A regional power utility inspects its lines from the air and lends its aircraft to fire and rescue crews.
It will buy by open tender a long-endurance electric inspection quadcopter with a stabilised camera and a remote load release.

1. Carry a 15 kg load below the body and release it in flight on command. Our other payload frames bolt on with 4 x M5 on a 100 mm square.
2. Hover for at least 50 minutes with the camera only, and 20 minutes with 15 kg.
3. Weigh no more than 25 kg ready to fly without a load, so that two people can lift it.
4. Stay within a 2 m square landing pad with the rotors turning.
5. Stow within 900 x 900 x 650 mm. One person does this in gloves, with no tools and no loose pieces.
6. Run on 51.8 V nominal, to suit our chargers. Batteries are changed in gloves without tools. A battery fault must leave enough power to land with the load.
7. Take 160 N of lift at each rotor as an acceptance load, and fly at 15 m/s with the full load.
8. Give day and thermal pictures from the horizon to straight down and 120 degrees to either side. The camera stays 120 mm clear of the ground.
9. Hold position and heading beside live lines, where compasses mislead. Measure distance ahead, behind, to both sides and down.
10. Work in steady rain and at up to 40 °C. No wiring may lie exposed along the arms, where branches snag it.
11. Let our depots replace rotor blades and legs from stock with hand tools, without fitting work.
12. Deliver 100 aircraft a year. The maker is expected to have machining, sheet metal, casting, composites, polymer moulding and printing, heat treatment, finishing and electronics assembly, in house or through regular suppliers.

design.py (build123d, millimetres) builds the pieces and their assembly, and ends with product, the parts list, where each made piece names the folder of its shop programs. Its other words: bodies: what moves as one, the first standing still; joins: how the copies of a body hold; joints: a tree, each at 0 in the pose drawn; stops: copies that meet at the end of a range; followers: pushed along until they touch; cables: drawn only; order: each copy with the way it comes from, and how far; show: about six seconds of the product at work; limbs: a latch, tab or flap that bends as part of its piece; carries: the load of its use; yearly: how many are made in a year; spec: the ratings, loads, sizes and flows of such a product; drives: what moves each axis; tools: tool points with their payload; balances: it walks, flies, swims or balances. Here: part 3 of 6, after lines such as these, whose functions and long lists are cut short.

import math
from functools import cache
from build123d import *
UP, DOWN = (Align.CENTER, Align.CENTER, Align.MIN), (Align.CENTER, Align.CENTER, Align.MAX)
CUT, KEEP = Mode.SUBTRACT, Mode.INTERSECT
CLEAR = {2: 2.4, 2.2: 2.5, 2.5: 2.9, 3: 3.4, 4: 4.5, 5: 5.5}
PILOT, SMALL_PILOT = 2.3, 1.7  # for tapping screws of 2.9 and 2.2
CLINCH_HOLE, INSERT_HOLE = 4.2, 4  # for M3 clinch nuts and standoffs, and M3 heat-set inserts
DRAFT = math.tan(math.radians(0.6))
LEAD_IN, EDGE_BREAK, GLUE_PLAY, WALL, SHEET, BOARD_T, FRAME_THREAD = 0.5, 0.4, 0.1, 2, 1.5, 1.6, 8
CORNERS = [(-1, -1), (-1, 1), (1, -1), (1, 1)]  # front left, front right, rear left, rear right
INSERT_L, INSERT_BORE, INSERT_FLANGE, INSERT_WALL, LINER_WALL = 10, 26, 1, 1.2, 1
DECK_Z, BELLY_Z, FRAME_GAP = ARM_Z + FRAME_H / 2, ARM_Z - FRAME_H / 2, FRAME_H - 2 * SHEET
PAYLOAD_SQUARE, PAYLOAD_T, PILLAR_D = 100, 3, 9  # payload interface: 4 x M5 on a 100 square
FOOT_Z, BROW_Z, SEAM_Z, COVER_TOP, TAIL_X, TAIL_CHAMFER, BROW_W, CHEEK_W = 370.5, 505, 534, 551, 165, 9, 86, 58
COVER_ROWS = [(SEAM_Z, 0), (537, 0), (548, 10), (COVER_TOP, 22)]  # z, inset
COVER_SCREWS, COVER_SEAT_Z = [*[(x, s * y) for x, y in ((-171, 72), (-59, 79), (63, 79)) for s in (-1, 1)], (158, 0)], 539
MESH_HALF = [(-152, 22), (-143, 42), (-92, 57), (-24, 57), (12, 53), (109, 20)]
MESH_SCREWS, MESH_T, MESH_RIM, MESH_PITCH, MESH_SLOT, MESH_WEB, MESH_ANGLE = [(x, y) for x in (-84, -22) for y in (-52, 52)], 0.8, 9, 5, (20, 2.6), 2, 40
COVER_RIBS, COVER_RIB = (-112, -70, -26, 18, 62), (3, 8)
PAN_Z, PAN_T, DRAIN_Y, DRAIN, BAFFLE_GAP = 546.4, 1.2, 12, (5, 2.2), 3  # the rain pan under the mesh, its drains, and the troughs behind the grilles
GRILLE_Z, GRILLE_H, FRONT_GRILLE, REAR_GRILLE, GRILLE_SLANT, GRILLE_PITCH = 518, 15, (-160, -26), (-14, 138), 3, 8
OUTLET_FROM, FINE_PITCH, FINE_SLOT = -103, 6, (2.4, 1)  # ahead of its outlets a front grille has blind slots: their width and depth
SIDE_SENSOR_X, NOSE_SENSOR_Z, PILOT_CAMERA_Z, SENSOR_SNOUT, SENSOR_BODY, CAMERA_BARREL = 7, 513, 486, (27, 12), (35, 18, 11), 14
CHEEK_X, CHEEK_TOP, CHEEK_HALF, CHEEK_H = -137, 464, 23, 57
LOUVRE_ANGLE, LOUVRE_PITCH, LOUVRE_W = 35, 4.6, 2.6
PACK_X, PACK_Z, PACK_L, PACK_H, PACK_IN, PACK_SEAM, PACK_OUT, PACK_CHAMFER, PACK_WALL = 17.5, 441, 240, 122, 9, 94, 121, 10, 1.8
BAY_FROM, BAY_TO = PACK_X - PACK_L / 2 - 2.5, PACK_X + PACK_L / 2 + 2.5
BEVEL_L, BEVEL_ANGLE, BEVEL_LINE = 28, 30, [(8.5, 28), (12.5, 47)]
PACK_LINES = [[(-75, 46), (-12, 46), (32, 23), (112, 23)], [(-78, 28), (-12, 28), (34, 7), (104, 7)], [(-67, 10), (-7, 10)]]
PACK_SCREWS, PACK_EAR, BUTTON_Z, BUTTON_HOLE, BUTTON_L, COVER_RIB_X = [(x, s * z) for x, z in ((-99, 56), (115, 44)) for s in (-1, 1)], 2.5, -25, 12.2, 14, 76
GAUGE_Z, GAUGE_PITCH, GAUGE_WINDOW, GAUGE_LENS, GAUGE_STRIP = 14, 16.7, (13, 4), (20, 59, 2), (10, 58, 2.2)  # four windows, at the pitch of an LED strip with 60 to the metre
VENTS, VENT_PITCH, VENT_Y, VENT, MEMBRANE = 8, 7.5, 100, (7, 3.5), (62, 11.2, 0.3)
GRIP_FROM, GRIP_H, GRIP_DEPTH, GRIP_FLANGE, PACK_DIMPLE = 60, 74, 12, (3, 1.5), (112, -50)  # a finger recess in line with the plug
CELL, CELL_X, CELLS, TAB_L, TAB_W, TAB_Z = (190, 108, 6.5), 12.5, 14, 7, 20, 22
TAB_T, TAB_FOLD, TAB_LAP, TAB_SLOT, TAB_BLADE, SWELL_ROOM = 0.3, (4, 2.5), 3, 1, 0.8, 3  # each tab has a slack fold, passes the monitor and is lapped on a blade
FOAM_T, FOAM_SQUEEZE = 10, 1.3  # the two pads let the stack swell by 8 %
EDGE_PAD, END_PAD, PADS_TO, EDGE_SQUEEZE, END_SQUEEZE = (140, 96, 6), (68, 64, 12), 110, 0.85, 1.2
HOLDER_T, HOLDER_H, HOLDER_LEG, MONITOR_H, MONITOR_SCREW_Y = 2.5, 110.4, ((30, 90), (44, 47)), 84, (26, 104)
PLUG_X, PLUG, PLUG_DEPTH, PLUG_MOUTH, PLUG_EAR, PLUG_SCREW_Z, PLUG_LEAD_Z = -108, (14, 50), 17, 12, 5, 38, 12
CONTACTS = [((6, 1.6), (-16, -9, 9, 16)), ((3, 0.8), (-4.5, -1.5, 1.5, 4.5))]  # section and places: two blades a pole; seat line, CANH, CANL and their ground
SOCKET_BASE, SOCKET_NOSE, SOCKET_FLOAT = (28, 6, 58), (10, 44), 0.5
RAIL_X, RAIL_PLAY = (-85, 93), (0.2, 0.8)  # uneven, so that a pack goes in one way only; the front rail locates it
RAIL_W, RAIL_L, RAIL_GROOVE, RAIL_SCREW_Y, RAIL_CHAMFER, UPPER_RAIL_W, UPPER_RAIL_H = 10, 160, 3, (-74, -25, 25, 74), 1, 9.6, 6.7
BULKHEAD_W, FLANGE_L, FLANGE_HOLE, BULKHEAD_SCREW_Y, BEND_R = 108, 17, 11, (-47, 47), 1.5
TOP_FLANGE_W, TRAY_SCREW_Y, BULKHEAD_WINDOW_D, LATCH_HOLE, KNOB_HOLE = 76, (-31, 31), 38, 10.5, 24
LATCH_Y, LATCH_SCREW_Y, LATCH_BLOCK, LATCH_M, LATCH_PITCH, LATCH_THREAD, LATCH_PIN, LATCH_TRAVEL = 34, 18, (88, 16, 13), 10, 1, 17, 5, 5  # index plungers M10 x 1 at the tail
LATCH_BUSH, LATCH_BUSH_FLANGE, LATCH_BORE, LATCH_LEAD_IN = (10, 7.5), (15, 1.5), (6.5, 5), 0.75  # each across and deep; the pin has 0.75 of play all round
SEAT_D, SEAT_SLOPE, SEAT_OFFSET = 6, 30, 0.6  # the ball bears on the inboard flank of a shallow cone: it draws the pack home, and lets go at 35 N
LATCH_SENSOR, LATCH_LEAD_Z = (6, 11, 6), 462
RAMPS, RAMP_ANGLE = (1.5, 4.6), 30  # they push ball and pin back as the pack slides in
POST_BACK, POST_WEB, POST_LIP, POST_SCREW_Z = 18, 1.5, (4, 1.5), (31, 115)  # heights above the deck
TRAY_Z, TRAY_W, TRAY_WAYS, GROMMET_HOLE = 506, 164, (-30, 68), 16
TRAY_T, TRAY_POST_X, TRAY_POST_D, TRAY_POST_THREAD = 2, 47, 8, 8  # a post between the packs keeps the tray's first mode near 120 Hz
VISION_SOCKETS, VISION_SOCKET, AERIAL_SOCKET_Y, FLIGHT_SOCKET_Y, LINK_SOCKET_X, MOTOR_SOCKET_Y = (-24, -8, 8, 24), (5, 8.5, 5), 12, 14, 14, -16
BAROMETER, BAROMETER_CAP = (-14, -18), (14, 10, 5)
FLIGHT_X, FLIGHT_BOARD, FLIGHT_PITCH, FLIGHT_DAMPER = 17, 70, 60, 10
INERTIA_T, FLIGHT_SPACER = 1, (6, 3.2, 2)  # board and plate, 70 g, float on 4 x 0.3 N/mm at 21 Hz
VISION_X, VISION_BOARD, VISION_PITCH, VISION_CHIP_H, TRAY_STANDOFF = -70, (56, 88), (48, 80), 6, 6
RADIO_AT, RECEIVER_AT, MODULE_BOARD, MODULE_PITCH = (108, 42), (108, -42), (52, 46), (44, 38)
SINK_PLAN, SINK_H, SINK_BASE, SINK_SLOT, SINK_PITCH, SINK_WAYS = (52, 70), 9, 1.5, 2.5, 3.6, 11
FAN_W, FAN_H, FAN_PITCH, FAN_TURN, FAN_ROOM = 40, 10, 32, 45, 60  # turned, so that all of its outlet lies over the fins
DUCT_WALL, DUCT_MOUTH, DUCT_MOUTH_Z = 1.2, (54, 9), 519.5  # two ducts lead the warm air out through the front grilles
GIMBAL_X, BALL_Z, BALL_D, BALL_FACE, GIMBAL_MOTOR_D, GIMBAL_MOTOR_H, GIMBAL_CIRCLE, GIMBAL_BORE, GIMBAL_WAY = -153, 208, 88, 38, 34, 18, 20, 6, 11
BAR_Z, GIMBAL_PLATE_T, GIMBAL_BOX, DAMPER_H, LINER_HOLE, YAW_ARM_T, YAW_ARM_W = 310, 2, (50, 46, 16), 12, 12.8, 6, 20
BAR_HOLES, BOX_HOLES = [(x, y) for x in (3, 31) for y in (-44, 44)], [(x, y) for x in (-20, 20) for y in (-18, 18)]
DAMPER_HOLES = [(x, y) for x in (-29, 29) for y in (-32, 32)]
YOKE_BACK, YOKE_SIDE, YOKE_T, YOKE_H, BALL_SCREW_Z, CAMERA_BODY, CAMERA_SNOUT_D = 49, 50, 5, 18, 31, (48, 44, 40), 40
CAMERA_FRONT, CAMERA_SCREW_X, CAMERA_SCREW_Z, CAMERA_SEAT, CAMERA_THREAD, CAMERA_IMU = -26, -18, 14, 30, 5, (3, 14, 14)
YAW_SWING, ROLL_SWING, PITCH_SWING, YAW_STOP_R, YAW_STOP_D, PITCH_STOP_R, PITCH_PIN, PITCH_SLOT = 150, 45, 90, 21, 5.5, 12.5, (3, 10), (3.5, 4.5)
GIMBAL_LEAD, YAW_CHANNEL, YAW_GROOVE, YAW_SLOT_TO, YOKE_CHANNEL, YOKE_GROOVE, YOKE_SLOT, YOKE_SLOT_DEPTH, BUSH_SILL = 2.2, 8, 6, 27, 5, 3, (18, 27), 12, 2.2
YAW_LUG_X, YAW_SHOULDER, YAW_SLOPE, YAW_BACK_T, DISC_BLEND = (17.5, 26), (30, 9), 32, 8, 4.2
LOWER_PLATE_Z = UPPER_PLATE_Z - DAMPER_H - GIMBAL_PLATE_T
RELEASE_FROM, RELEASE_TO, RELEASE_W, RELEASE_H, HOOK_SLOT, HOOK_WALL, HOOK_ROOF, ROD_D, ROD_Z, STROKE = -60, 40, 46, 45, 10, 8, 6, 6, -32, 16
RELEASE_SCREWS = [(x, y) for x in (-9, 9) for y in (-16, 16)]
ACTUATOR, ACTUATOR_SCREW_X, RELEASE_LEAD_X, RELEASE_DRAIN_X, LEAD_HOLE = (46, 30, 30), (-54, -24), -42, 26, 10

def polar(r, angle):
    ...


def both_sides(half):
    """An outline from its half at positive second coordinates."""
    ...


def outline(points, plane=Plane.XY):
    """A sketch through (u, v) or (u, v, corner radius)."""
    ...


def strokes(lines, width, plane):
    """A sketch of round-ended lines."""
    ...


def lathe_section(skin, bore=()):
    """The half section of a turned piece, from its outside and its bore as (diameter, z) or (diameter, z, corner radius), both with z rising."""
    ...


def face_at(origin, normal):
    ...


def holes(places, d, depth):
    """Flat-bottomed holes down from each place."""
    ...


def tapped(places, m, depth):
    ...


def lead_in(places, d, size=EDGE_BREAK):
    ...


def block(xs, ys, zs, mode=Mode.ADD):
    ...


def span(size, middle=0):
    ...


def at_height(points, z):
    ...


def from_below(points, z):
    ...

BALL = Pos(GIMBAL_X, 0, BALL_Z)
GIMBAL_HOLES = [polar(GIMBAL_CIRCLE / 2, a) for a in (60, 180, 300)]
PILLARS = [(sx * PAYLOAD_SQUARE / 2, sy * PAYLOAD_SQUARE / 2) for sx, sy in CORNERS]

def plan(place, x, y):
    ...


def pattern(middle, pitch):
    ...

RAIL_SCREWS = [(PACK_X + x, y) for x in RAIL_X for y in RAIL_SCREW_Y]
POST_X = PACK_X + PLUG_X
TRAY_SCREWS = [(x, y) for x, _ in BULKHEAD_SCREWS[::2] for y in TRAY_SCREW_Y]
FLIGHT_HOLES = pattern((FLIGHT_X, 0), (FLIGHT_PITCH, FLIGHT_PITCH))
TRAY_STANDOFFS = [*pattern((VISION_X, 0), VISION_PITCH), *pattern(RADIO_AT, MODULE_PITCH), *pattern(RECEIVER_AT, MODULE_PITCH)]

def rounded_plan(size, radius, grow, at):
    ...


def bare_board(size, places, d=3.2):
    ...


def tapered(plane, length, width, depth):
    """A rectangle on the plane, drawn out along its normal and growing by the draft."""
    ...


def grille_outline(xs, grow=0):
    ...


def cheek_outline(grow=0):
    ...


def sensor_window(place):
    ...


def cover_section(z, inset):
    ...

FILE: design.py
def mesh_outline(inset, z):
    with BuildSketch(Plane.XY.offset(z)) as sketch:
        add(outline(both_sides(MESH_HALF)))
        offset(amount=-inset, kind=Kind.INTERSECTION)
        fillet(sketch.vertices(), 5)
    return sketch.sketch


def make_top_cover():
    with BuildPart() as room:
        loft([cover_section(z - wall, inset + WALL) for (z, inset), wall in zip(COVER_ROWS[:3], (1, 0.8, 1.4))] + [cover_section(COVER_TOP - WALL - 0.4, COVER_ROWS[-1][1] + 1)], ruled=True)
        holes(at_height(COVER_SCREWS, COVER_TOP), 10, COVER_TOP - SEAM_Z + 2)
        holes(at_height(MESH_SCREWS, COVER_TOP), 6, 8)
    with BuildPart() as skin:
        loft([cover_section(*row) for row in COVER_ROWS], ruled=True)
    drains = lambda wall: [((COVER_RIBS[0] - 5, TAIL_X), span(DRAIN[0] + 2 * wall, s * DRAIN_Y), (PAN_Z - wall, PAN_Z + DRAIN[1] + wall / 2)) for s in (-1, 1)]
    with BuildPart() as ribs:  # a shut pan under the mesh drains out at the tail, and ribs carry a hand on it
        extrude(mesh_outline(MESH_RIM - 1.5, PAN_Z - PAN_T), amount=COVER_TOP - MESH_T - PAN_Z + PAN_T)
        for sides in drains(PAN_T):
            block(*sides)
        extrude(mesh_outline(MESH_RIM, PAN_Z), amount=COVER_TOP - PAN_Z, mode=CUT)
        for x in COVER_RIBS:
            block(span(COVER_RIB[0], x), span(2 * BROW_W), (COVER_TOP - MESH_T - COVER_RIB[1], COVER_TOP - MESH_T))
        block(span(FAN_ROOM, VISION_X), span(FAN_ROOM), (SEAM_Z, PAN_Z - PAN_T), CUT)  # the fan breathes under the pan
        add(skin.part, mode=KEEP)
    with BuildPart() as cover:
        add(skin.part)
        add(room.part, mode=CUT)
        extrude(mesh_outline(-0.3, COVER_TOP), amount=-MESH_T, mode=CUT)
        extrude(mesh_outline(MESH_RIM, COVER_TOP), amount=-4, mode=CUT)
        add(ribs.part)
        for sides in drains(0):
            block(*sides, CUT)
        extrude(strokes([[(50, s * 52), (112, s * 52)] for s in (-1, 1)] + [[(-150, s * 52), (-132, s * 55)] for s in (-1, 1)], 3, Plane.XY.offset(COVER_TOP)), amount=-0.9, mode=CUT)
        holes([(x, y, COVER_TOP) for x, y in ((128, 0), (120, 52), (120, -52))], 4, 0.9)
        holes(at_height(COVER_SCREWS, COVER_TOP), 6.2, COVER_TOP - COVER_SEAT_Z)
        holes(at_height(COVER_SCREWS, COVER_SEAT_Z), CLEAR[3], COVER_SEAT_Z - SEAM_Z)
        holes(at_height(MESH_SCREWS, COVER_TOP), SMALL_PILOT, 8)
    return cover.part


def mesh_slots():
    """The middles of the mesh's slots: staggered rows, clear of its rim and its screws."""
    corners, (length, width), (c, s) = both_sides(MESH_HALF), MESH_SLOT, polar(1, MESH_ANGLE)

    def open_at(u, v):
        p = (u * c - v * s, u * s + v * c)
        inside = min(((b[1] - a[1]) * (p[0] - a[0]) - (b[0] - a[0]) * (p[1] - a[1])) / math.dist(a, b) for a, b in zip(corners, corners[1:] + corners[:1]))
        return inside > 4 and min(math.dist(p, screw) for screw in MESH_SCREWS) > 5.5

    grid = [((step + row % 2 / 2) * (length + MESH_WEB), row * MESH_PITCH) for row in range(-26, 27) for step in range(-11, 12)]
    return [(u * c - v * s, u * s + v * c) for u, v in grid if all(open_at(u + k * (length - width) / 2, v) for k in (-1, 0, 1))]


def make_top_mesh():
    with BuildSketch() as slot:
        SlotOverall(*MESH_SLOT, rotation=MESH_ANGLE)
    with BuildPart() as mesh:
        extrude(Face(mesh_outline(0, 0).wire(), copies(slot.wire(), on(HERE, mesh_slots()))), amount=MESH_T, dir=(0, 0, 1), clean=False)
        holes(at_height(MESH_SCREWS, MESH_T), CLEAR[2.2], MESH_T)
    return mesh.part


TROUGH_BACK = WALL + 1.5 + BAFFLE_GAP + PAN_T


@cache
def grille(xs, slots_from):
    """A left grille about its own middle, its face on y = 0; it is set in from inside, on its flange."""
    middle, length = sum(xs) / 2, xs[1] - xs[0]
    with BuildPart() as part:
        extrude(outline(grille_outline(span(length)), Plane.XZ), amount=-WALL)
        extrude(outline(grille_outline(span(length), 1.8), Plane.XZ.offset(-WALL)), amount=-1.5)
        slanted = lambda places: [[(x - middle - 1, GRILLE_H / 2 - 3.5), (x - middle + 1, 3.5 - GRILLE_H / 2)] for x in places]
        bars = slanted(range(slots_from, xs[1] - 5, GRILLE_PITCH))
        extrude(strokes(bars, 4, Plane.XZ), amount=-4, mode=CUT)
        start, end, sill = bars[0][0][0] - 2, bars[-1][1][0] + 2, 1.5 - GRILLE_H / 2  # a trough, open at the top, lets air in and rain run back out
        block((start - PAN_T, end + PAN_T), (WALL + 1.5, TROUGH_BACK), (sill - PAN_T, GRILLE_H / 2))
        block((start, end), (WALL + 1.5, WALL + 1.5 + BAFFLE_GAP), (sill, GRILLE_H / 2), CUT)
        if xs[0] < VISION_X < xs[1]:  # here it is roofed, and opens only to the cooler's duct
            block((start, end), (WALL + 1.5, WALL + 1.5 + BAFFLE_GAP), (GRILLE_H / 2 - PAN_T, GRILLE_H / 2))
            block(span(DUCT_MOUTH[0], VISION_X - middle), (WALL + 1.5, TROUGH_BACK), span(DUCT_MOUTH[1], DUCT_MOUTH_Z - GRILLE_Z), CUT)
            extrude(strokes(slanted(range(xs[0] + 7, slots_from - FINE_PITCH, FINE_PITCH)), FINE_SLOT[0], Plane.XZ), amount=-FINE_SLOT[1], mode=CUT)
        if xs[0] < SIDE_SENSOR_X < xs[1]:
            block(span(SENSOR_BODY[0], SIDE_SENSOR_X - middle), (WALL, 4), span(SENSOR_BODY[1]))
            extrude(sensor_window(Pos(SIDE_SENSOR_X - middle, 4, 0) * Rot(90, 0, 0)), amount=4, mode=CUT)
    return part.part


def make_front_grille_left():
    return grille(FRONT_GRILLE, OUTLET_FROM)


def make_front_grille_right():
    return mirror(make_front_grille_left(), Plane.XZ)


def make_rear_grille_left():
    return grille(REAR_GRILLE, SIDE_SENSOR_X + 23)


def make_rear_grille_right():
    return mirror(make_rear_grille_left(), Plane.XZ)


def make_cheek_vent():
    with BuildSketch(Plane.XZ) as louvres:
        with Locations(Location((0, -CHEEK_H / 2 + LOUVRE_PITCH / 2), LOUVRE_ANGLE)), GridLocations(0, LOUVRE_PITCH, 1, 13):
            Rectangle(2 * CHEEK_H, LOUVRE_W)
        add(outline([corner[:2] for corner in cheek_outline(-3)]), mode=KEEP)
    with BuildPart() as vent:
        extrude(outline(cheek_outline(), Plane.XZ), amount=-WALL)
        extrude(outline(cheek_outline(1.8), Plane.XZ.offset(-WALL)), amount=-1.5)
        extrude([slot for slot in louvres.sketch.faces() if slot.area > LOUVRE_W ** 2], amount=4, dir=(0, 1, 0), mode=CUT)
    return vent.part


def make_range_sensor():
    with BuildPart() as sensor:
        Box(*SENSOR_BODY, align=DOWN)
        with BuildSketch():
            SlotOverall(*SENSOR_SNOUT)
        extrude(amount=4.5)
        holes([(s * 7, 0, 4.5) for s in (-1, 1)], 8.5, 1.5)
    return sensor.part


def make_pilot_camera():
    with BuildPart() as camera:
        Box(19, 19, 12, align=DOWN)
        Cylinder(CAMERA_BARREL / 2, 5, align=UP)
        holes([(0, 0, 5)], 9, 1.2)
    return camera.part


# ---- Battery bay and tray ----

BULKHEAD_H = TRAY_Z - DECK_Z
BULKHEAD_WINDOWS = [(y, z) for y in (-25, 25) for z in (34, 108)]
BULKHEAD_HOLES = [*[(s * LATCH_SCREW_Y, PACK_Z - DECK_Z) for s in (-1, 1)], *[(0, z) for z in POST_SCREW_Z]]


def make_bulkhead():
    """Its web stands on x = 0 to SHEET, and both flanges point to +x."""
    r = BEND_R + SHEET
    with BuildPart() as bulkhead:
        extrude(outline([(FLANGE_L, 0), (FLANGE_L, SHEET), (SHEET, SHEET, BEND_R), (SHEET, BULKHEAD_H - SHEET, BEND_R), (FLANGE_L, BULKHEAD_H - SHEET), (FLANGE_L, BULKHEAD_H), (0, BULKHEAD_H, r), (0, 0, r)], Plane.XZ),
                amount=BULKHEAD_W / 2, both=True)
        for s in (-1, 1):  # lets a driver down to the screws in the foot
            block((0, FLANGE_L), (s * TOP_FLANGE_W / 2, s * BULKHEAD_W), (BULKHEAD_H - r - 2, BULKHEAD_H), CUT)
        holes([(FLANGE_HOLE, y, BULKHEAD_H) for y in TRAY_SCREW_Y], CLINCH_HOLE, SHEET)
        holes([(FLANGE_HOLE, y, SHEET) for y in BULKHEAD_SCREW_Y], CLEAR[3], SHEET)
        web = lambda y, z: face_at((SHEET, y, z), (1, 0, 0))
        holes([web(s * LATCH_Y, PACK_Z - DECK_Z) for s in (-1, 1)], LATCH_HOLE, SHEET)
        holes([web(y, z) for y, z in BULKHEAD_HOLES], CLEAR[3], SHEET)
        holes([web(0, LATCH_LEAD_Z - DECK_Z)], LEAD_HOLE, SHEET)
        holes([web(y, z) for y, z in BULKHEAD_WINDOWS], BULKHEAD_WINDOW_D, SHEET)
    return bulkhead.part


def rail(width, height, pilot):
    """It grows toward its middle by the draft of the pack's grooves, so that a pack that is home bears along all of it."""
    end, grow, c = RAIL_L / 2, DRAFT * RAIL_L / 2, RAIL_CHAMFER
    side = [(width / 2 - c, -end), (width / 2 + DRAFT * c, c - end), (width / 2 + grow, 0), (width / 2 + DRAFT * c, end - c), (width / 2 - c, end)]
    with BuildPart() as part:
        extrude(outline([*side, *[(-x, -y) for x, y in side]]), amount=height + grow)
        extrude(outline([(-end, 0), (end, 0), (end, height), (0, height + grow), (-end, height)], Plane.YZ), amount=width, both=True, mode=KEEP)
        holes(from_below([(0, y) for y in RAIL_SCREW_Y], 0), pilot, height + grow)
    return part.part


LOWER_RAIL_H = PACK_Z - PACK_H / 2 + RAIL_GROOVE - DECK_Z


def make_lower_rail():
    return rail(RAIL_W, LOWER_RAIL_H, PILOT)


def make_upper_rail():
    return rail(UPPER_RAIL_W, UPPER_RAIL_H, SMALL_PILOT)


def make_latch_block():
    with BuildPart() as bar:
        Box(*LATCH_BLOCK, align=UP)
        holes([(s * LATCH_Y, 0, LATCH_BLOCK[2]) for s in (-1, 1)], LATCH_M, LATCH_BLOCK[2])
        holes([(s * LATCH_SCREW_Y, 0, LATCH_BLOCK[2]) for s in (-1, 1)], 3, LATCH_BLOCK[2])
    return bar.part


def make_detent_block():
    """The same bar, tapped with the coarse thread of the ball plungers."""
    return make_latch_block()


POST_HALF = PACK_IN - 0.5


def make_connector_post():
    """Both sockets slide into its T-slots from the front, with their harness on, and float there; the bulkhead shuts them in."""
    front, middle, (lip, lip_t) = BAY_FROM - POST_X, PACK_Z - DECK_Z, POST_LIP
    slot = SOCKET_BASE[2] + 2 * SOCKET_FLOAT
    with BuildPart() as post:
        block((front, POST_BACK), span(2 * POST_HALF), span(slot + 6, middle))
        block((front, front + 12), span(POST_HALF), (POST_SCREW_Z[0] - 5, POST_SCREW_Z[1] + 5))
        for s in (-1, 1):
            block((front, SOCKET_BASE[0] / 2 + SOCKET_FLOAT), (s * POST_WEB / 2, s * (POST_HALF - lip_t)), span(slot, middle), CUT)
            block((front, POST_BACK), (s * POST_WEB / 2, s * POST_HALF), span(slot - 2 * lip, middle), CUT)
        holes([face_at((front, 0, z), (-1, 0, 0)) for z in POST_SCREW_Z], PILOT, 9)
    return post.part


def contacts(ys, play, mode):
    for (width, thickness), places in CONTACTS:
        for z in places:
            block(span(width + play, PLUG_X), ys, span(thickness, z), mode)


def make_pack_socket():
    back, face, tip = POST_WEB / 2, POST_WEB / 2 + SOCKET_BASE[1], PACK_IN + PLUG_MOUTH - 0.5
    with BuildPart() as socket:  # its contacts lie deep in a tapered nose, which finds the plug before they touch
        block(span(SOCKET_BASE[0], PLUG_X), (back, face), span(SOCKET_BASE[2]))
        block(span(SOCKET_NOSE[0], PLUG_X), (face, tip), span(SOCKET_NOSE[1]))
        chamfer(socket.edges().group_by(Axis.Y)[-1], 1.5)
        contacts((PACK_IN + 2, tip), 0.4, CUT)
    return socket.part


def make_equipment_tray():
    with BuildPart() as tray:
        with BuildSketch():
            with Locations((PACK_X, 0)):
                RectangleRounded(BAY_TO - BAY_FROM + 2 * SHEET, TRAY_W, 4)
        extrude(amount=TRAY_T)
        holes(at_height([*TRAY_SCREWS, *FLIGHT_HOLES, (TRAY_POST_X, 0)], TRAY_T), CLEAR[3], TRAY_T)
        holes(at_height(RAIL_SCREWS, TRAY_T), CLEAR[2.2], TRAY_T)
        holes(at_height(TRAY_STANDOFFS, TRAY_T), CLINCH_HOLE, TRAY_T)
        holes([(x, 0, TRAY_T) for x in TRAY_WAYS], GROMMET_HOLE, TRAY_T)
    return tray.part

TRAY_POST_SKIN = [(TRAY_POST_D - 1, 0), (TRAY_POST_D, LEAD_IN), (TRAY_POST_D, BULKHEAD_H - LEAD_IN), (TRAY_POST_D - 1, BULKHEAD_H)]


def make_tray_post():
    with BuildPart() as post:
        revolve(lathe_section(TRAY_POST_SKIN))
        tapped([Pos(0, 0, BULKHEAD_H), Rot(180, 0, 0)], 3, TRAY_POST_THREAD)
    return post.part


def make_inertia_plate():
    with BuildPart() as plate:
        extrude(rounded_plan((FLIGHT_BOARD, FLIGHT_BOARD), 3, 0, (0, 0, 0)), amount=INERTIA_T)
        holes(at_height(pattern((0, 0), (FLIGHT_PITCH, FLIGHT_PITCH)), INERTIA_T), CLEAR[3], INERTIA_T)
    return plate.part


def make_flight_board():
    return bare_board((FLIGHT_BOARD, FLIGHT_BOARD), pattern((0, 0), (FLIGHT_PITCH, FLIGHT_PITCH)))


def make_barometer_cap():
    length, width, height = BAROMETER_CAP
    with BuildPart() as cap:  # keeps light and draught off the barometer
        Box(*BAROMETER_CAP, align=UP)
        Box(length - 4, width - 4, height - 3, align=UP, mode=CUT)
    return cap.part


def module(size, pitch, can, sockets):
    """A bought board with its shield or chip, and its sockets as (x, y, length, width, height)."""
    with BuildPart() as unit:
        add(bare_board(size, pattern((0, 0), pitch)))
        with Locations((0, 0, BOARD_T)):
            Box(*can, align=UP)
        for x, y, *box in sockets:
            with Locations((x, y, BOARD_T)):
                Box(*box, align=UP)
    return unit.part


def make_vision_computer():
    return module(VISION_BOARD, VISION_PITCH, (45, 60, VISION_CHIP_H), [(s * (VISION_BOARD[0] - VISION_SOCKET[0]) / 2, y, *VISION_SOCKET) for y in VISION_SOCKETS for s in (-1, 1)])


MODULE_SOCKETS = [(-22, 0, 6, 14, 5), *[(-22, s * AERIAL_SOCKET_Y, 6, 6, 8) for s in (-1, 1)]]


def make_radio():
    return module(MODULE_BOARD, MODULE_PITCH, (34, 28, 7), MODULE_SOCKETS)


def make_satellite_receiver():
    return module(MODULE_BOARD, MODULE_PITCH, (22, 17, 3), MODULE_SOCKETS)


SINK_SLOTS = [(k - (SINK_WAYS - 1) / 2) * SINK_PITCH for k in range(SINK_WAYS)]
FAN_HOLES = pattern((0, 0), (FAN_PITCH, FAN_PITCH))
FAN_SEAT = Pos(0, 0, SINK_H) * Rot(0, 0, FAN_TURN)
FAN_SCREWS = [plan(FAN_SEAT, *at) for at in FAN_HOLES[1:3]]
SINK_Z = TRAY_Z + TRAY_STANDOFF + BOARD_T + VISION_CHIP_H


def make_heat_sink():
    with BuildPart() as sink:
        Box(*SINK_PLAN, SINK_H, align=UP)
        for at in SINK_SLOTS:
            block(span(SINK_SLOT, at), span(SINK_PLAN[1]), (SINK_BASE, SINK_H), CUT)
        holes(at_height(FAN_SCREWS, SINK_H), 3, SINK_H)
    return sink.part


def make_air_duct():
    """It roofs the fins beside the fan, and falls toward a front grille, so that rain runs back out."""
    start, end, (mouth_w, mouth_h) = SINK_PLAN[1] / 2 + 0.2, BROW_W - TROUGH_BACK - 0.3, DUCT_MOUTH
    rows = [(start, SINK_WAYS * SINK_PITCH, SINK_H - SINK_BASE, (SINK_H + SINK_BASE) / 2), (end, mouth_w, mouth_h, DUCT_MOUTH_Z - SINK_Z)]

    def sections(wall):
        return [outline([(sx * (w / 2 + wall), z + sz * (h / 2 + wall)) for sx, sz in ((-1, -1), (1, -1), (1, 1), (-1, 1))], Plane.XZ.offset(-y)) for y, w, h, z in rows]

    with BuildPart() as duct:
        block(span(SINK_PLAN[0]), (0, start), (SINK_H, SINK_H + DUCT_WALL))
        with Locations(FAN_SEAT):
            Box(FAN_W + 0.6, FAN_W + 0.6, FAN_H, align=UP, mode=CUT)
        loft(sections(DUCT_WALL), ruled=True)
        loft(sections(0), ruled=True, mode=CUT)
    return duct.part


# ---- Pack: y points outward, and its case is the same either way up ----

BEVEL_X, BEVEL_DROP = polar(BEVEL_L, BEVEL_ANGLE)
BEVEL = Pos(-PACK_L / 2 + BEVEL_X / 2, PACK_OUT - BEVEL_DROP / 2, 0) * Rot(0, 0, BEVEL_ANGLE) * Rot(-90, 0, 0)
BUTTON = Pos(0, 0, BUTTON_Z) * BEVEL
CELLS_FROM, CELLS_FRONT = PACK_IN + PACK_WALL + FOAM_T - FOAM_SQUEEZE, CELL_X - CELL[0] / 2
CELLS_TO, MONITOR_X = CELLS_FROM + CELLS * CELL[2], CELLS_FRONT - TAB_L - BOARD_T
MONITOR_HOLES = [face_at((MONITOR_X, y, s * (MONITOR_H / 2 - 4)), (-1, 0, 0)) for y in MONITOR_SCREW_Y for s in (-1, 1)]
PLUG_HOLES = [face_at((PLUG_X, PACK_IN, s * PLUG_SCREW_Z), (0, -1, 0)) for s in (-1, 1)]


def pack_end(y, wall=0):
    return PACK_L / 2 - wall - DRAFT * abs(y - PACK_SEAM)


LATCH_SEATS = [face_at((s * pack_end(y), y, 0), (s, -DRAFT, 0)) for s, y in ((-1, LATCH_Y + SEAT_OFFSET), (1, LATCH_Y))]  # for the ball and for the pin
GRIP = Location(Plane((-pack_end(GRIP_FROM), GRIP_FROM, 0), (0, 0, 1), (-1, -DRAFT, 0)))
VENT_SEAT = Location(Plane((-pack_end(VENT_Y, PACK_WALL), VENT_Y, 0), (0, 0, 1), (1, -DRAFT, 0)))
GAUGE_SEAT = Pos(0, 0, GAUGE_Z) * BEVEL * Pos(-WALL * math.tan(math.radians(BEVEL_ANGLE)), 0, -WALL) * Rot(180, 0, 0)


def pack_section(y, wall=0):
    inset = PACK_L / 2 - pack_end(y, wall)
    x, z, c = PACK_L / 2 - inset, PACK_H / 2 - inset, PACK_CHAMFER - 0.47 * inset
    return outline(both_sides([(-x, z - c, 2), (2 * c - x, z, 2), (x, z, 4 - inset)]), Plane.XZ.offset(-y))


def to_the_wall(plane, width, depth):
    """A tapered bar round a pack screw, which reaches out through the nearest wall."""
    x, _, z = plane.origin
    out = Vector(5, 0, 0) if x > 0 else Vector(0, 0, math.copysign(5, z))
    return Pos(out) * tapered(plane, width + 2 * out.X, width + 2 * abs(out.Z), depth)


def case_body(wall=0):
    """The case's outside, or with a wall the room in it. Grooves for the rails and channels for the screws run out at its back"""
    down = lambda x, y, z: Plane((x, y, z), (1, 0, 0), (0, -1, 0))
    with BuildPart() as body:
        loft([pack_section(PACK_IN + wall, wall), pack_section(PACK_SEAM, wall)], ruled=True)
        for s, depth, x, play in zip((-1, 1), RAMPS, RAIL_X, RAIL_PLAY):
            split(bisect_by=Plane((s * (pack_end(PACK_IN) - depth), PACK_IN, 0), z_dir=(*polar(1, -90 + s * (90 - RAMP_ANGLE)), 0)).offset(-wall), keep=Keep.BOTTOM)
            for z in span(PACK_H):
                add(tapered(down(x, RAIL_L / 2 + wall, z), RAIL_W + play + 2 * wall, 2 * (RAIL_GROOVE + wall), PACK_SEAM), mode=CUT)
        for x, z in PACK_SCREWS:
            add(to_the_wall(down(x, PACK_SEAM - PACK_EAR + wall * 1.4, z), 8 + 2 * wall, PACK_SEAM), mode=CUT)
    return body.part


def grip_notch():
    return tapered(Plane((1 - PACK_L / 2, GRIP_FROM, 0), (1, 0, 0), (0, 1, 0)), 5, GRIP_H, PACK_SEAM - GRIP_FROM + 1)


def pack_case_blank():
    with BuildPart() as case:
        add(case_body())
        add([case_body(PACK_WALL), grip_notch()], mode=CUT)
        block(span(PLUG[0] + 0.4, PLUG_X), (PACK_IN, PACK_IN + PACK_WALL), span(PLUG[1] + 0.4), CUT)
        holes([face_at((x, PACK_SEAM, z), (0, 1, 0)) for x, z in PACK_SCREWS], CLEAR[3], PACK_EAR + 1)
        holes(PLUG_HOLES, CLEAR[3], PACK_WALL)
    return case.part


def make_pack_case():
    with BuildPart() as case:
        add(pack_case_blank())
        holes(LATCH_SEATS, LATCH_BUSH[0], PACK_WALL + 1)
    return case.part


LATCH_BUSH_SKIN = [(d, -depth) for d, depth in ((LATCH_BUSH[0], LATCH_BUSH[1]), (LATCH_BUSH[0], PACK_WALL + LATCH_BUSH_FLANGE[1]), (LATCH_BUSH_FLANGE[0], PACK_WALL + LATCH_BUSH_FLANGE[1]),
                                                (LATCH_BUSH_FLANGE[0], PACK_WALL), (LATCH_BUSH[0] - GLUE_PLAY, PACK_WALL), (LATCH_BUSH[0] - GLUE_PLAY, 0))]


def make_latch_bush():
    with BuildPart() as bush:  # a steel eye in the rear wall, for the pin
        revolve(lathe_section(LATCH_BUSH_SKIN))
        holes([(0, 0, 0)], *LATCH_BORE)
        lead_in([(0, 0, 0)], LATCH_BORE[0], LATCH_LEAD_IN)
    return bush.part


SEAT_DEPTH = SEAT_D / 2 * math.tan(math.radians(SEAT_SLOPE))


def make_detent_seat():
    with BuildPart() as seat:  # its like in the front wall, for the ball
        revolve(lathe_section(LATCH_BUSH_SKIN))
        Cone(0, SEAT_D / 2, SEAT_DEPTH, align=DOWN, mode=CUT)
    return seat.part


def make_pack_grip():
    """It slides into the case's notch from the seam, and the cover shuts it in."""
    length, (lap, flange) = PACK_SEAM - GRIP_FROM - GLUE_PLAY, GRIP_FLANGE
    with BuildPart() as grip:
        block(span(GRIP_H - 2 * GLUE_PLAY), (GLUE_PLAY, length), (-GRIP_DEPTH - PACK_WALL, 0))
        block(span(GRIP_H + 2 * lap), (-lap, length), (-PACK_WALL - flange, -PACK_WALL))
        extrude(rounded_plan((GRIP_H - 2 * WALL, length - 2 * WALL - 1), 3, 0, (0, (length - 1) / 2, 0)), amount=-GRIP_DEPTH, mode=CUT)
    return grip.part


def lid_body(wall=0):
    """The pack cover's outside, or with a wall the room in it."""
    with BuildPart() as body:
        loft([pack_section(PACK_SEAM, wall), pack_section(PACK_OUT - wall, wall)], ruled=True)
        split(bisect_by=Plane(BEVEL).offset(-wall * WALL / PACK_WALL), keep=Keep.BOTTOM)
    return body.part


def lid_vents():
    with BuildSketch(Plane.YZ.offset(-PACK_L / 2 - 40)) as vents, Locations((VENT_Y, 0)), GridLocations(0, VENT_PITCH, 1, VENTS):
        SlotOverall(*VENT)
    return extrude(vents.sketch, amount=PACK_WALL + 41, mode=Mode.PRIVATE)


def pack_cover_blank():
    face, depth = Plane.XZ.offset(-PACK_OUT), PACK_OUT - PACK_SEAM
    with BuildPart() as inside:
        for x, z in PACK_SCREWS:
            add(to_the_wall(Plane((x, PACK_SEAM, z), (1, 0, 0), (0, 1, 0)), 5, depth))
        for sx, sz in CORNERS:  # ribs that centre it in the case
            add(tapered(Plane((sx * COVER_RIB_X, PACK_SEAM, sz * (PACK_H / 2 - 2.5)), (1, 0, 0), (0, 1, 0)), 1.2, 4, depth))
        add(lid_body(PACK_WALL / 2), mode=KEEP)
        for sx, sz in CORNERS:
            block(span(1.2, sx * COVER_RIB_X), (PACK_SEAM - 2, PACK_SEAM), (sz * (PACK_H / 2 - 4.5), sz * (PACK_H / 2 - PACK_WALL - 0.1)))
    with BuildPart() as cover:
        add(lid_body())
        add(lid_body(PACK_WALL), mode=CUT)
        add(inside.part)
        lines = [[(x, s * z) for x, z in line] for line in PACK_LINES for s in (-1, 1)]
        extrude(strokes([*lines, [(-88, -52), (-88, 52)]], 1.8, face), amount=0.6, mode=CUT)
        extrude(strokes([[(u, s * v) for u, v in BEVEL_LINE] for s in (-1, 1)], 1.8, Plane(BEVEL)), amount=0.7, dir=(0, -1, 0), both=True, mode=CUT)
        with BuildSketch(face), Locations((BEVEL.position.X, GAUGE_Z)), GridLocations(0, GAUGE_PITCH, 1, 4):
            SlotOverall(*GAUGE_WINDOW)
        extrude(amount=15, mode=CUT)
        holes([face_at((PACK_DIMPLE[0], PACK_OUT, PACK_DIMPLE[1]), (0, 1, 0))], 4, 0.6)
        add(lid_vents(), mode=CUT)
        with Locations(*[face_at((x, PACK_SEAM, z), (0, 1, 0)) for x, z in PACK_SCREWS]):
            Cone(PILOT / 2 + 5 * DRAFT, PILOT / 2 - 17 * DRAFT, 22, align=UP, mode=CUT)
    return cover.part


def make_pack_cover():
    with BuildPart() as cover:
        add(pack_cover_blank())
        holes([BUTTON], BUTTON_HOLE, WALL + 1)
    return cover.part


def plain_strip(size):
    with BuildPart() as strip:
        Box(*size, align=UP)
    return strip.part


def make_gauge_lens():
    with BuildPart() as lens:  # bonded all round behind the four windows
        extrude(rounded_plan(GAUGE_LENS[:2], 2, 0, (0, 0, 0)), amount=GAUGE_LENS[2])
    return lens.part


def make_cell():
    (run, rise), root = TAB_FOLD, -CELL[0] / 2
    fold = [(root + 1, 0), (root - (TAB_L - run) / 2, 0), (root - TAB_L / 2, rise), (root - (TAB_L + run) / 2, 0), (root - TAB_L - BOARD_T - TAB_LAP, 0)]
    with BuildPart() as cell:
        with BuildSketch():
            RectangleRounded(*CELL[:2], 3)
        extrude(amount=CELL[2])
        for s in (-1, 1):
            tab = [(x, CELL[2] / 2 + z + side * TAB_T / 2) for side in (1, -1) for x, z in fold[::side]]
            extrude(outline(tab, Plane.XZ.offset(s * TAB_Z)), amount=TAB_W / 2, both=True)
    return cell.part


def foam_pad(length, width, thickness):
    with BuildPart() as pad:
        with BuildSketch():
            RectangleRounded(length, width, 5)
        extrude(amount=thickness)
    return pad.part


def make_cell_pad():
    return foam_pad(CELL[0] - 8, CELL[1] - 8, FOAM_T)


def make_edge_pad():
    return foam_pad(*EDGE_PAD)


def make_end_pad():
    return foam_pad(*END_PAD)


def make_cell_holder():
    """The stack's front stop. Its legs stand on the case's end wall, and it carries the monitor, so that the tabs bear nothing"""
    (near, far), (low, high) = HOLDER_LEG
    with BuildPart() as holder:
        block((CELLS_FRONT - HOLDER_T, CELLS_FRONT), (PACK_IN + PACK_WALL, PACK_OUT - PACK_WALL - 0.3), span(HOLDER_H))
        for s in (-1, 1):
            block((CELLS_FRONT - HOLDER_T, CELLS_FRONT), (CELLS_FROM - SWELL_ROOM, CELLS_TO + SWELL_ROOM), span(TAB_W + 2, s * TAB_Z), CUT)
            leg = [(-pack_end(near, PACK_WALL), near), (CELLS_FRONT, near - 15), (CELLS_FRONT, far + 15), (-pack_end(far, PACK_WALL), far)]
            extrude(outline(leg, Plane.XY.offset(s * (low + high) / 2)), amount=(high - low) / 2, both=True)
        bosses = [place * Pos(0, 0, -BOARD_T) for place in MONITOR_HOLES]
        with Locations(*bosses):
            Cylinder(3, TAB_L, align=DOWN)
        holes(bosses, SMALL_PILOT, TAB_L - 1.4)  # blind, so that no screw meets a cell
    return holder.part


def make_pack_monitor():
    with BuildPart() as unit:  # takes the tabs of all cells, which are soldered from its front
        block((MONITOR_X, MONITOR_X + BOARD_T), (CELLS_FROM, CELLS_TO), span(MONITOR_H))
        block((MONITOR_X - 4, MONITOR_X), (34, 68), span(2 * TAB_Z - TAB_W - 4))
        laps = [(CELLS_FROM + (k + 0.5) * CELL[2] + TAB_T / 2, s * TAB_Z) for k in range(CELLS) for s in (-1, 1)]
        with Locations(*[(MONITOR_X, y, z) for y, z in laps]):
            Box(TAB_LAP, TAB_BLADE, TAB_W, align=(Align.MAX, Align.MIN, Align.CENTER))
            Box(BOARD_T, TAB_SLOT, TAB_W + 1, align=(Align.MIN, Align.MAX, Align.CENTER), mode=CUT)
        holes(MONITOR_HOLES, CLEAR[2.2], BOARD_T)
    return unit.part


def make_pack_fuse():
    with BuildPart() as fuse:  # on the monitor, in the positive line
        block((MONITOR_X - 6.8, MONITOR_X), span(10, 77), span(12.5))
    return fuse.part


def make_pack_plug():
    inside, floor = PACK_IN + PACK_WALL, PACK_IN + PLUG_MOUTH
    with BuildPart() as plug:  # its blades stand back in a shroud
        block(span(PLUG[0], PLUG_X), (PACK_IN, PACK_IN + PLUG_DEPTH), span(PLUG[1]))
        block(span(PLUG[0] + 2, PLUG_X), (inside, inside + PLUG_EAR), span(2 * PLUG_SCREW_Z + 8))
        block(span(SOCKET_NOSE[0] + 0.3, PLUG_X), (PACK_IN, floor), span(SOCKET_NOSE[1] + 0.3), CUT)
        contacts((PACK_IN + 2.5, floor), 0, Mode.ADD)
        holes(PLUG_HOLES, 3, PACK_WALL + PLUG_EAR)
    return plug.part


# ---- Gimbal: arms and ball lie about the ball's centre ----

YAW_MOTOR = Pos(GIMBAL_X, 0, LOWER_PLATE_Z) * Rot(180, 0, 0)
ROLL_MOTOR = BALL * Pos(YOKE_BACK + YOKE_T + GIMBAL_MOTOR_H, 0, 0) * Rot(0, -90, 0)
PITCH_MOTOR = BALL * Pos(0, -YOKE_SIDE, 0) * Rot(-90, 0, 0)
GIMBAL_MOTORS = [YAW_MOTOR, ROLL_MOTOR, PITCH_MOTOR]
GIMBAL_SEAT = 3  # the thickness under each motor screw


def motor_face(place, thickness, way=GIMBAL_WAY):
    """The cable hole and three counterbored screw holes of a wall that lies below the place, which is a motor's face."""
    holes([place], way, thickness)
    holes([place * Pos(x, y) for x, y in GIMBAL_HOLES], CLEAR[2], thickness)
    if thickness > GIMBAL_SEAT:
        holes([place * Pos(x, y, -GIMBAL_SEAT) for x, y in GIMBAL_HOLES], 4.6, thickness - GIMBAL_SEAT)


def rotor_face(motor):
    return motor * Pos(0, 0, GIMBAL_MOTOR_H) * Rot(180, 0, 0)


def make_gimbal_bar():
    with BuildPart() as bar:
        extrude(outline(both_sides([(-26, 25, 3), (-16, 30, 3), (-16, 63, 5), (6, 63, 5), (38, 50, 5), (38, 34, 5), (27, 20, 8)])), amount=GIMBAL_PLATE_T)
        holes(at_height(BAR_HOLES + BOX_HOLES, GIMBAL_PLATE_T), CLEAR[3], GIMBAL_PLATE_T)
        holes([(0, 0, GIMBAL_PLATE_T)], LINER_HOLE, GIMBAL_PLATE_T)
    return bar.part


def make_gimbal_box():
    length, width, height = GIMBAL_BOX
    with BuildPart() as box:
        extrude(outline(both_sides([(-length / 2, width / 2, 4), (length / 2, width / 2, 4)])), amount=height)
        x, y = length / 2 - WALL, width / 2 - WALL
        extrude(outline(both_sides([(-x, y - 7), (7 - x, y - 7, 3), (7 - x, y), (x - 7, y), (x - 7, y - 7, 3), (x, y - 7)]), Plane.XY.offset(WALL)), amount=height, mode=CUT)
        holes(at_height(BOX_HOLES, height), PILOT, height)
        holes([(0, 0, WALL)], GIMBAL_WAY, WALL)
        block((-length / 2, 0.6 - length / 2), span(28), span(9, height / 2), CUT)
    return box.part


def make_gimbal_controller():
    with BuildPart() as unit:
        block((-21, -6), span(26), (0, BOARD_T))
        block((-18, -9), span(9), (BOARD_T, 3))
        block((-16, -10), (6, 12), (BOARD_T, 6))
    return unit.part


@cache
def damper_plate():
    x, y = DAMPER_HOLES[-1]
    with BuildPart() as plate:
        extrude(outline(both_sides([(-x + 4, y - 20, 6), (-x - 7, y - 6, 5), (-x - 7, y + 7, 6), (-x + 7, y + 7, 5), (-x + 18, y - 7, 6), (x - 18, y - 7, 6), (x - 7, y + 7, 5), (x + 7, y + 7, 6), (x + 7, y - 6, 5), (x - 4, y - 20, 6)])),
                amount=GIMBAL_PLATE_T)
        holes(at_height(DAMPER_HOLES, GIMBAL_PLATE_T), CLEAR[3], GIMBAL_PLATE_T)
    return plate.part


def make_upper_damper_plate():
    with BuildPart() as plate:
        add(damper_plate())
        holes(at_height(BOX_HOLES, GIMBAL_PLATE_T), CLEAR[3], GIMBAL_PLATE_T)
        holes([(0, 0, GIMBAL_PLATE_T)], 30, GIMBAL_PLATE_T)
    return plate.part


def make_lower_damper_plate():
    with BuildPart() as plate:
        add(damper_plate())
        holes(at_height(GIMBAL_HOLES, GIMBAL_PLATE_T), CLEAR[2], GIMBAL_PLATE_T)
        holes([(0, 0, GIMBAL_PLATE_T)], LINER_HOLE, GIMBAL_PLATE_T)
        holes([(-YAW_STOP_R, 0, GIMBAL_PLATE_T)], CLEAR[3], GIMBAL_PLATE_T)
    return plate.part


def make_yaw_lead_bush():
    body, flange, top = LINER_HOLE - 0.2, LINER_HOLE + 2 * LINER_WALL, GIMBAL_PLATE_T + LINER_WALL
    with BuildPart() as bush:
        revolve(lathe_section([(body, 0.2), (body, GIMBAL_PLATE_T), (flange, GIMBAL_PLATE_T), (flange, top)], [(body - 2 * LINER_WALL, z) for z in (0.2, top)]))
    return bush.part


def make_link_lead_bush():
    """It stands on a motor's face, and keeps the twisting leads off the link's edge; a notch opens it to the groove"""
    body = LINER_HOLE - 0.2
    with BuildPart() as bush:
        Cylinder(body / 2, YOKE_T, align=DOWN)
        holes([(0, 0, 0)], body - 2 * LINER_WALL, YOKE_T)
        block((0, body), span(YAW_CHANNEL), (-YOKE_T, -BUSH_SILL), CUT)
    return bush.part


def motor_disc(place, thickness, strap, *angles):
    """A disc for a motor below the place, blended into a strap that leaves it at each of the angles."""
    r = GIMBAL_MOTOR_D / 2
    with BuildSketch(Plane(place)) as disc:
        Circle(r)
        for angle in angles:
            with Locations(Rot(0, 0, angle)):
                Rectangle(r + LEAD_IN, strap, align=(Align.MIN, Align.CENTER))
        fillet([v for v in disc.vertices() if abs(math.hypot(v.X, v.Y) - r) < 0.01 and abs(min(abs(v.X), abs(v.Y)) - strap / 2) < 0.01], DISC_BLEND)
    return extrude(disc.sketch, amount=-thickness, mode=Mode.PRIVATE)


YAW_FACE, ROLL_FACE = BALL.inverse() * rotor_face(YAW_MOTOR), BALL.inverse() * ROLL_MOTOR
YAW_TOP, YAW_BACK = YAW_FACE.position.Z, ROLL_FACE.position.X + YAW_BACK_T
YAW_RAMP = Pos(YAW_SHOULDER[0], 0, YAW_TOP + YAW_SHOULDER[1]) * Rot(0, YAW_SLOPE, 0)  # x runs down the arm's back
YAW_LUG_W = 2 * polar(YAW_STOP_R, YAW_SWING)[1] - YAW_STOP_D  # it meets a screw's head under the damper plate either way
YAW_LUG_TOP = YAW_TOP + GIMBAL_MOTOR_H - 0.8


def make_yaw_arm():
    (x, rise), front, under = YAW_SHOULDER, YAW_BACK - YAW_BACK_T, YAW_TOP - YAW_ARM_T
    down_slope = lambda u, below=0: (u, YAW_TOP + rise - below - (u - x) * math.tan(math.radians(YAW_SLOPE)))
    with BuildPart() as arm:
        extrude(outline([(0, YAW_TOP), (YAW_LUG_X[0], YAW_TOP), (YAW_LUG_X[0], YAW_TOP + rise), (*down_slope(x), 6), (*down_slope(YAW_BACK), 6), (YAW_BACK, 0), (front, 0),
                         (*down_slope(front, 11), 5.5), (*down_slope(x + 6.4, 11), 6), (0, under)], Plane.XZ), amount=YAW_ARM_W / 2, both=True)
        add([motor_disc(YAW_FACE, YAW_ARM_T, YAW_ARM_W, 0), motor_disc(ROLL_FACE, YAW_BACK_T, YAW_ARM_W, 0)])
        block(YAW_LUG_X, span(YAW_LUG_W), (YAW_TOP, YAW_LUG_TOP))
        extrude(strokes([[(0, 0), (YAW_SLOT_TO, 0)]], YAW_CHANNEL, Plane.XY.offset(under)), amount=YAW_LUG_TOP - under, mode=CUT)  # the cables' way
        with Locations(YAW_RAMP * Pos(-YAW_CHANNEL / 2, 0, -YAW_GROOVE)):
            Box(YAW_BACK, YAW_CHANNEL, 2 * YAW_GROOVE, align=(Align.MIN, Align.CENTER, Align.MIN), mode=CUT)
        block((YAW_BACK - YAW_GROOVE, YAW_BACK), span(YAW_CHANNEL), (0, YAW_TOP), CUT)
        motor_face(YAW_FACE, YAW_ARM_T)
        motor_face(ROLL_FACE, YAW_BACK_T, LINER_HOLE)
    return arm.part


IDLER, IDLER_D = Pos(0, YOKE_SIDE, 0) * Rot(-90, 0, 0), 16  # a 625 bearing
IDLER_SEAT, IDLER_SEAT_D = IDLER * Pos(0, 0, YOKE_T), IDLER_D + 0.03
PITCH_STOP = Pos(PITCH_STOP_R, 0, 0) * IDLER_SEAT  # a pin here runs in an arc of the ball


YOKE_FACE, PITCH_FACE = BALL.inverse() * rotor_face(ROLL_MOTOR), BALL.inverse() * PITCH_MOTOR


def make_roll_yoke():
    x, y, t = YOKE_BACK, YOKE_SIDE, YOKE_T
    outside = Plane.XZ.offset(y + t)
    with BuildPart() as yoke:
        extrude(outline(both_sides([(x + t, y - 24, 10), (x - 22, y + t, 10), (0, y + t), (0, y), (x - 24, y, 8), (x, y - 26, 8)])), amount=YOKE_H / 2, both=True)
        add([motor_disc(YOKE_FACE, t, YOKE_H, 90, 270), motor_disc(PITCH_FACE, t, YOKE_H, 0), motor_disc(IDLER_SEAT, t, YOKE_H, 0)])
        motor_face(YOKE_FACE, t, LINER_HOLE)
        motor_face(PITCH_FACE, t, LINER_HOLE)
        holes([IDLER_SEAT], IDLER_SEAT_D, t)
        holes([PITCH_STOP], PITCH_PIN[0] + GLUE_PLAY, t)
        for xs, depth in (((0, YOKE_SLOT[0]), YOKE_GROOVE), (YOKE_SLOT, YOKE_SLOT_DEPTH)):  # the cables' way
            extrude(strokes([[(u, 0) for u in xs]], YOKE_CHANNEL, outside), amount=-depth, mode=CUT)
    return yoke.part


BALL_SCREWS = [face_at((0, 5, s * BALL_SCREW_Z), (0, 1, 0)) for s in (-1, 1)]
CAMERA_SCREWS = [face_at((CAMERA_SCREW_X, CAMERA_SEAT, s * CAMERA_SCREW_Z), (0, 1, 0)) for s in (-1, 1)]


@cache
def ball():
    """Both halves of the camera's ball as one."""
    r, floor = BALL_D / 2, YOKE_SIDE - GIMBAL_MOTOR_H
    with BuildPart() as room:
        Sphere(r - WALL, rotation=(90, 45, 0))
        block((WALL - BALL_FACE, r), (GIMBAL_SEAT - floor, floor - GIMBAL_SEAT), span(BALL_D), KEEP)
        with Locations(*BALL_SCREWS):
            Cylinder(5, BALL_D, mode=CUT)
        for s in (-1, 1):  # ribs that steady the camera
            block((-8, 8), (s * CAMERA_BODY[1] / 2, s * r), (15, 19), CUT)
            block((-8, 8), (s * CAMERA_BODY[1] / 2, s * r), (-19, -15), CUT)
    with BuildPart() as shell:
        Sphere(r, rotation=(90, 45, 0))
        block((-BALL_FACE, r), (4 - r, r), span(BALL_D), KEEP)
        with Locations(IDLER * Pos(0, 0, -1)):
            Cylinder(GIMBAL_MOTOR_D / 2, 14, align=DOWN)
        with Locations(IDLER):
            Cylinder(4, 2, align=DOWN)
        add(room.part, mode=CUT)
        holes([face_at((-BALL_FACE, 0, 0), (-1, 0, 0))], CAMERA_SNOUT_D + 0.4, 8)
    return shell.part


def make_ball_left():
    pitch = BALL.inverse() * rotor_face(PITCH_MOTOR)
    with BuildPart() as half:
        add(ball())
        split(bisect_by=Plane.XZ, keep=Keep.TOP)
        with Locations(pitch):
            Cylinder(GIMBAL_MOTOR_D / 2 + 0.8, GIMBAL_MOTOR_H, align=UP, mode=CUT)
        motor_face(pitch, GIMBAL_SEAT)
        holes([Pos(0, -5, 0) * place for place in BALL_SCREWS], PILOT, 9)
        holes([Pos(0, -5, 0) * place for place in BALL_SCREWS], 6.3, 1.7)
    return half.part


def make_ball_right():
    with BuildPart() as half:
        add(ball())
        split(bisect_by=Plane.XZ, keep=Keep.BOTTOM)
        with Locations(*[Pos(0, -5, 0) * place for place in BALL_SCREWS]):
            Cylinder(3, 1.5, align=DOWN)
        holes(BALL_SCREWS, CLEAR[3], 8)
        holes([place * Pos(0, 0, 40) for place in BALL_SCREWS], 6.2, 40)
        holes([IDLER], 5, 10)
        holes([IDLER * Pos(0, 0, -12)], GIMBAL_MOTOR_D - 2 * WALL - 4, 12)
        boss = CAMERA_SEAT - CAMERA_BODY[1] / 2
        with Locations(*CAMERA_SCREWS):
            Cylinder(4, boss, align=DOWN)
        holes(CAMERA_SCREWS, CLEAR[3], boss)
        holes([place * Pos(0, 0, 15) for place in CAMERA_SCREWS], 6.2, 15)
        width, depth = PITCH_SLOT
        reach = PITCH_SWING - math.degrees((width - PITCH_PIN[0]) / 2 / PITCH_STOP_R)
        with BuildSketch(Plane(IDLER)):
            SlotArc(CenterArc((0, 0), PITCH_STOP_R, -reach, 2 * reach, mode=Mode.PRIVATE), width)
        extrude(amount=-1 - depth, mode=CUT)
    return half.part


def make_camera_block():
    length, width, height = CAMERA_BODY
    with BuildPart() as camera:
        block((CAMERA_FRONT, CAMERA_FRONT + length), span(width), span(height))
        holes([place * Pos(0, 0, width / 2 - CAMERA_SEAT) for place in CAMERA_SCREWS], 3, CAMERA_THREAD)
        front = face_at((-BALL_FACE - 0.5, 0, 0), (-1, 0, 0))
        with Locations(front):
            Cylinder(CAMERA_SNOUT_D / 2, BALL_FACE - 25, align=DOWN)
        for y, z, d in ((-7, 5, 19), (11, 4, 12), (3, -12, 10)):  # zoom, thermal and range finder
            holes([Pos(0, y, z) * front], d, 1.5)
    return camera.part


def make_camera_imu():
    back = CAMERA_FRONT + CAMERA_BODY[0]
    with BuildPart() as sensor:  # the gimbal closes its loops on it
        block((back, back + CAMERA_IMU[0]), span(CAMERA_IMU[1]), span(CAMERA_IMU[2]))
    return sensor.part


def make_gimbal_stator():
    with BuildPart() as stator:
        Cylinder(GIMBAL_MOTOR_D / 2, 5, align=UP)
        Cylinder(13.5, 12, align=UP)
        holes([(0, 0, 12)], GIMBAL_BORE + 2, 12)
        holes(from_below(GIMBAL_HOLES, 0), 2, 4.5)
    return stator.part


def make_gimbal_rotor():
    with BuildPart() as rotor:
        revolve(lathe_section([(GIMBAL_BORE + 1.9, 1), (GIMBAL_BORE + 1.9, 12.1), (27.6, 12.1), (27.6, 5.4), (GIMBAL_MOTOR_D, 5.4), (GIMBAL_MOTOR_D, GIMBAL_MOTOR_H - 0.6), (GIMBAL_MOTOR_D - 1.2, GIMBAL_MOTOR_H)],
                              [(GIMBAL_BORE, 1), (GIMBAL_BORE, GIMBAL_MOTOR_H)]))
        holes(at_height(GIMBAL_HOLES, GIMBAL_MOTOR_H), 2, 4.5)
    return rotor.part


def damper(d, height):
    with BuildPart() as part:
        revolve(outline([(0, 0), (0.36 * d, 0), (0.36 * d, 0.1 * height), (d / 2, 0.3 * height, 0.2 * d), (d / 2, 0.7 * height, 0.2 * d), (0.36 * d, 0.9 * height), (0.36 * d, height), (0, height)], Plane.XZ))
        holes([Pos(0, 0, height), Rot(180, 0, 0)], 3, height / 2 - 0.3)
    return part.part


# ---- Load release: z = 0 is the payload plate's underside ----

def make_payload_plate():
    half = PAYLOAD_SQUARE / 2 + 7
    with BuildPart() as plate:
        extrude(outline(both_sides([(-half - 4, half, 7), (-half + 14, half, 6), (-half + 28, 40, 10), (half - 28, 40, 10), (half - 14, half, 6), (half, half, 7)])), amount=PAYLOAD_T)
        holes(at_height(PILLARS, PAYLOAD_T), CLEAR[5], PAYLOAD_T)
        holes(at_height(RELEASE_SCREWS, PAYLOAD_T), CLEAR[4], PAYLOAD_T)
        holes([(RELEASE_LEAD_X, 0, PAYLOAD_T)], LEAD_HOLE, PAYLOAD_T)
    return plate.part


HOOK_OUT, RELEASE_FLOOR = HOOK_SLOT / 2 + HOOK_WALL, 3 - RELEASE_H
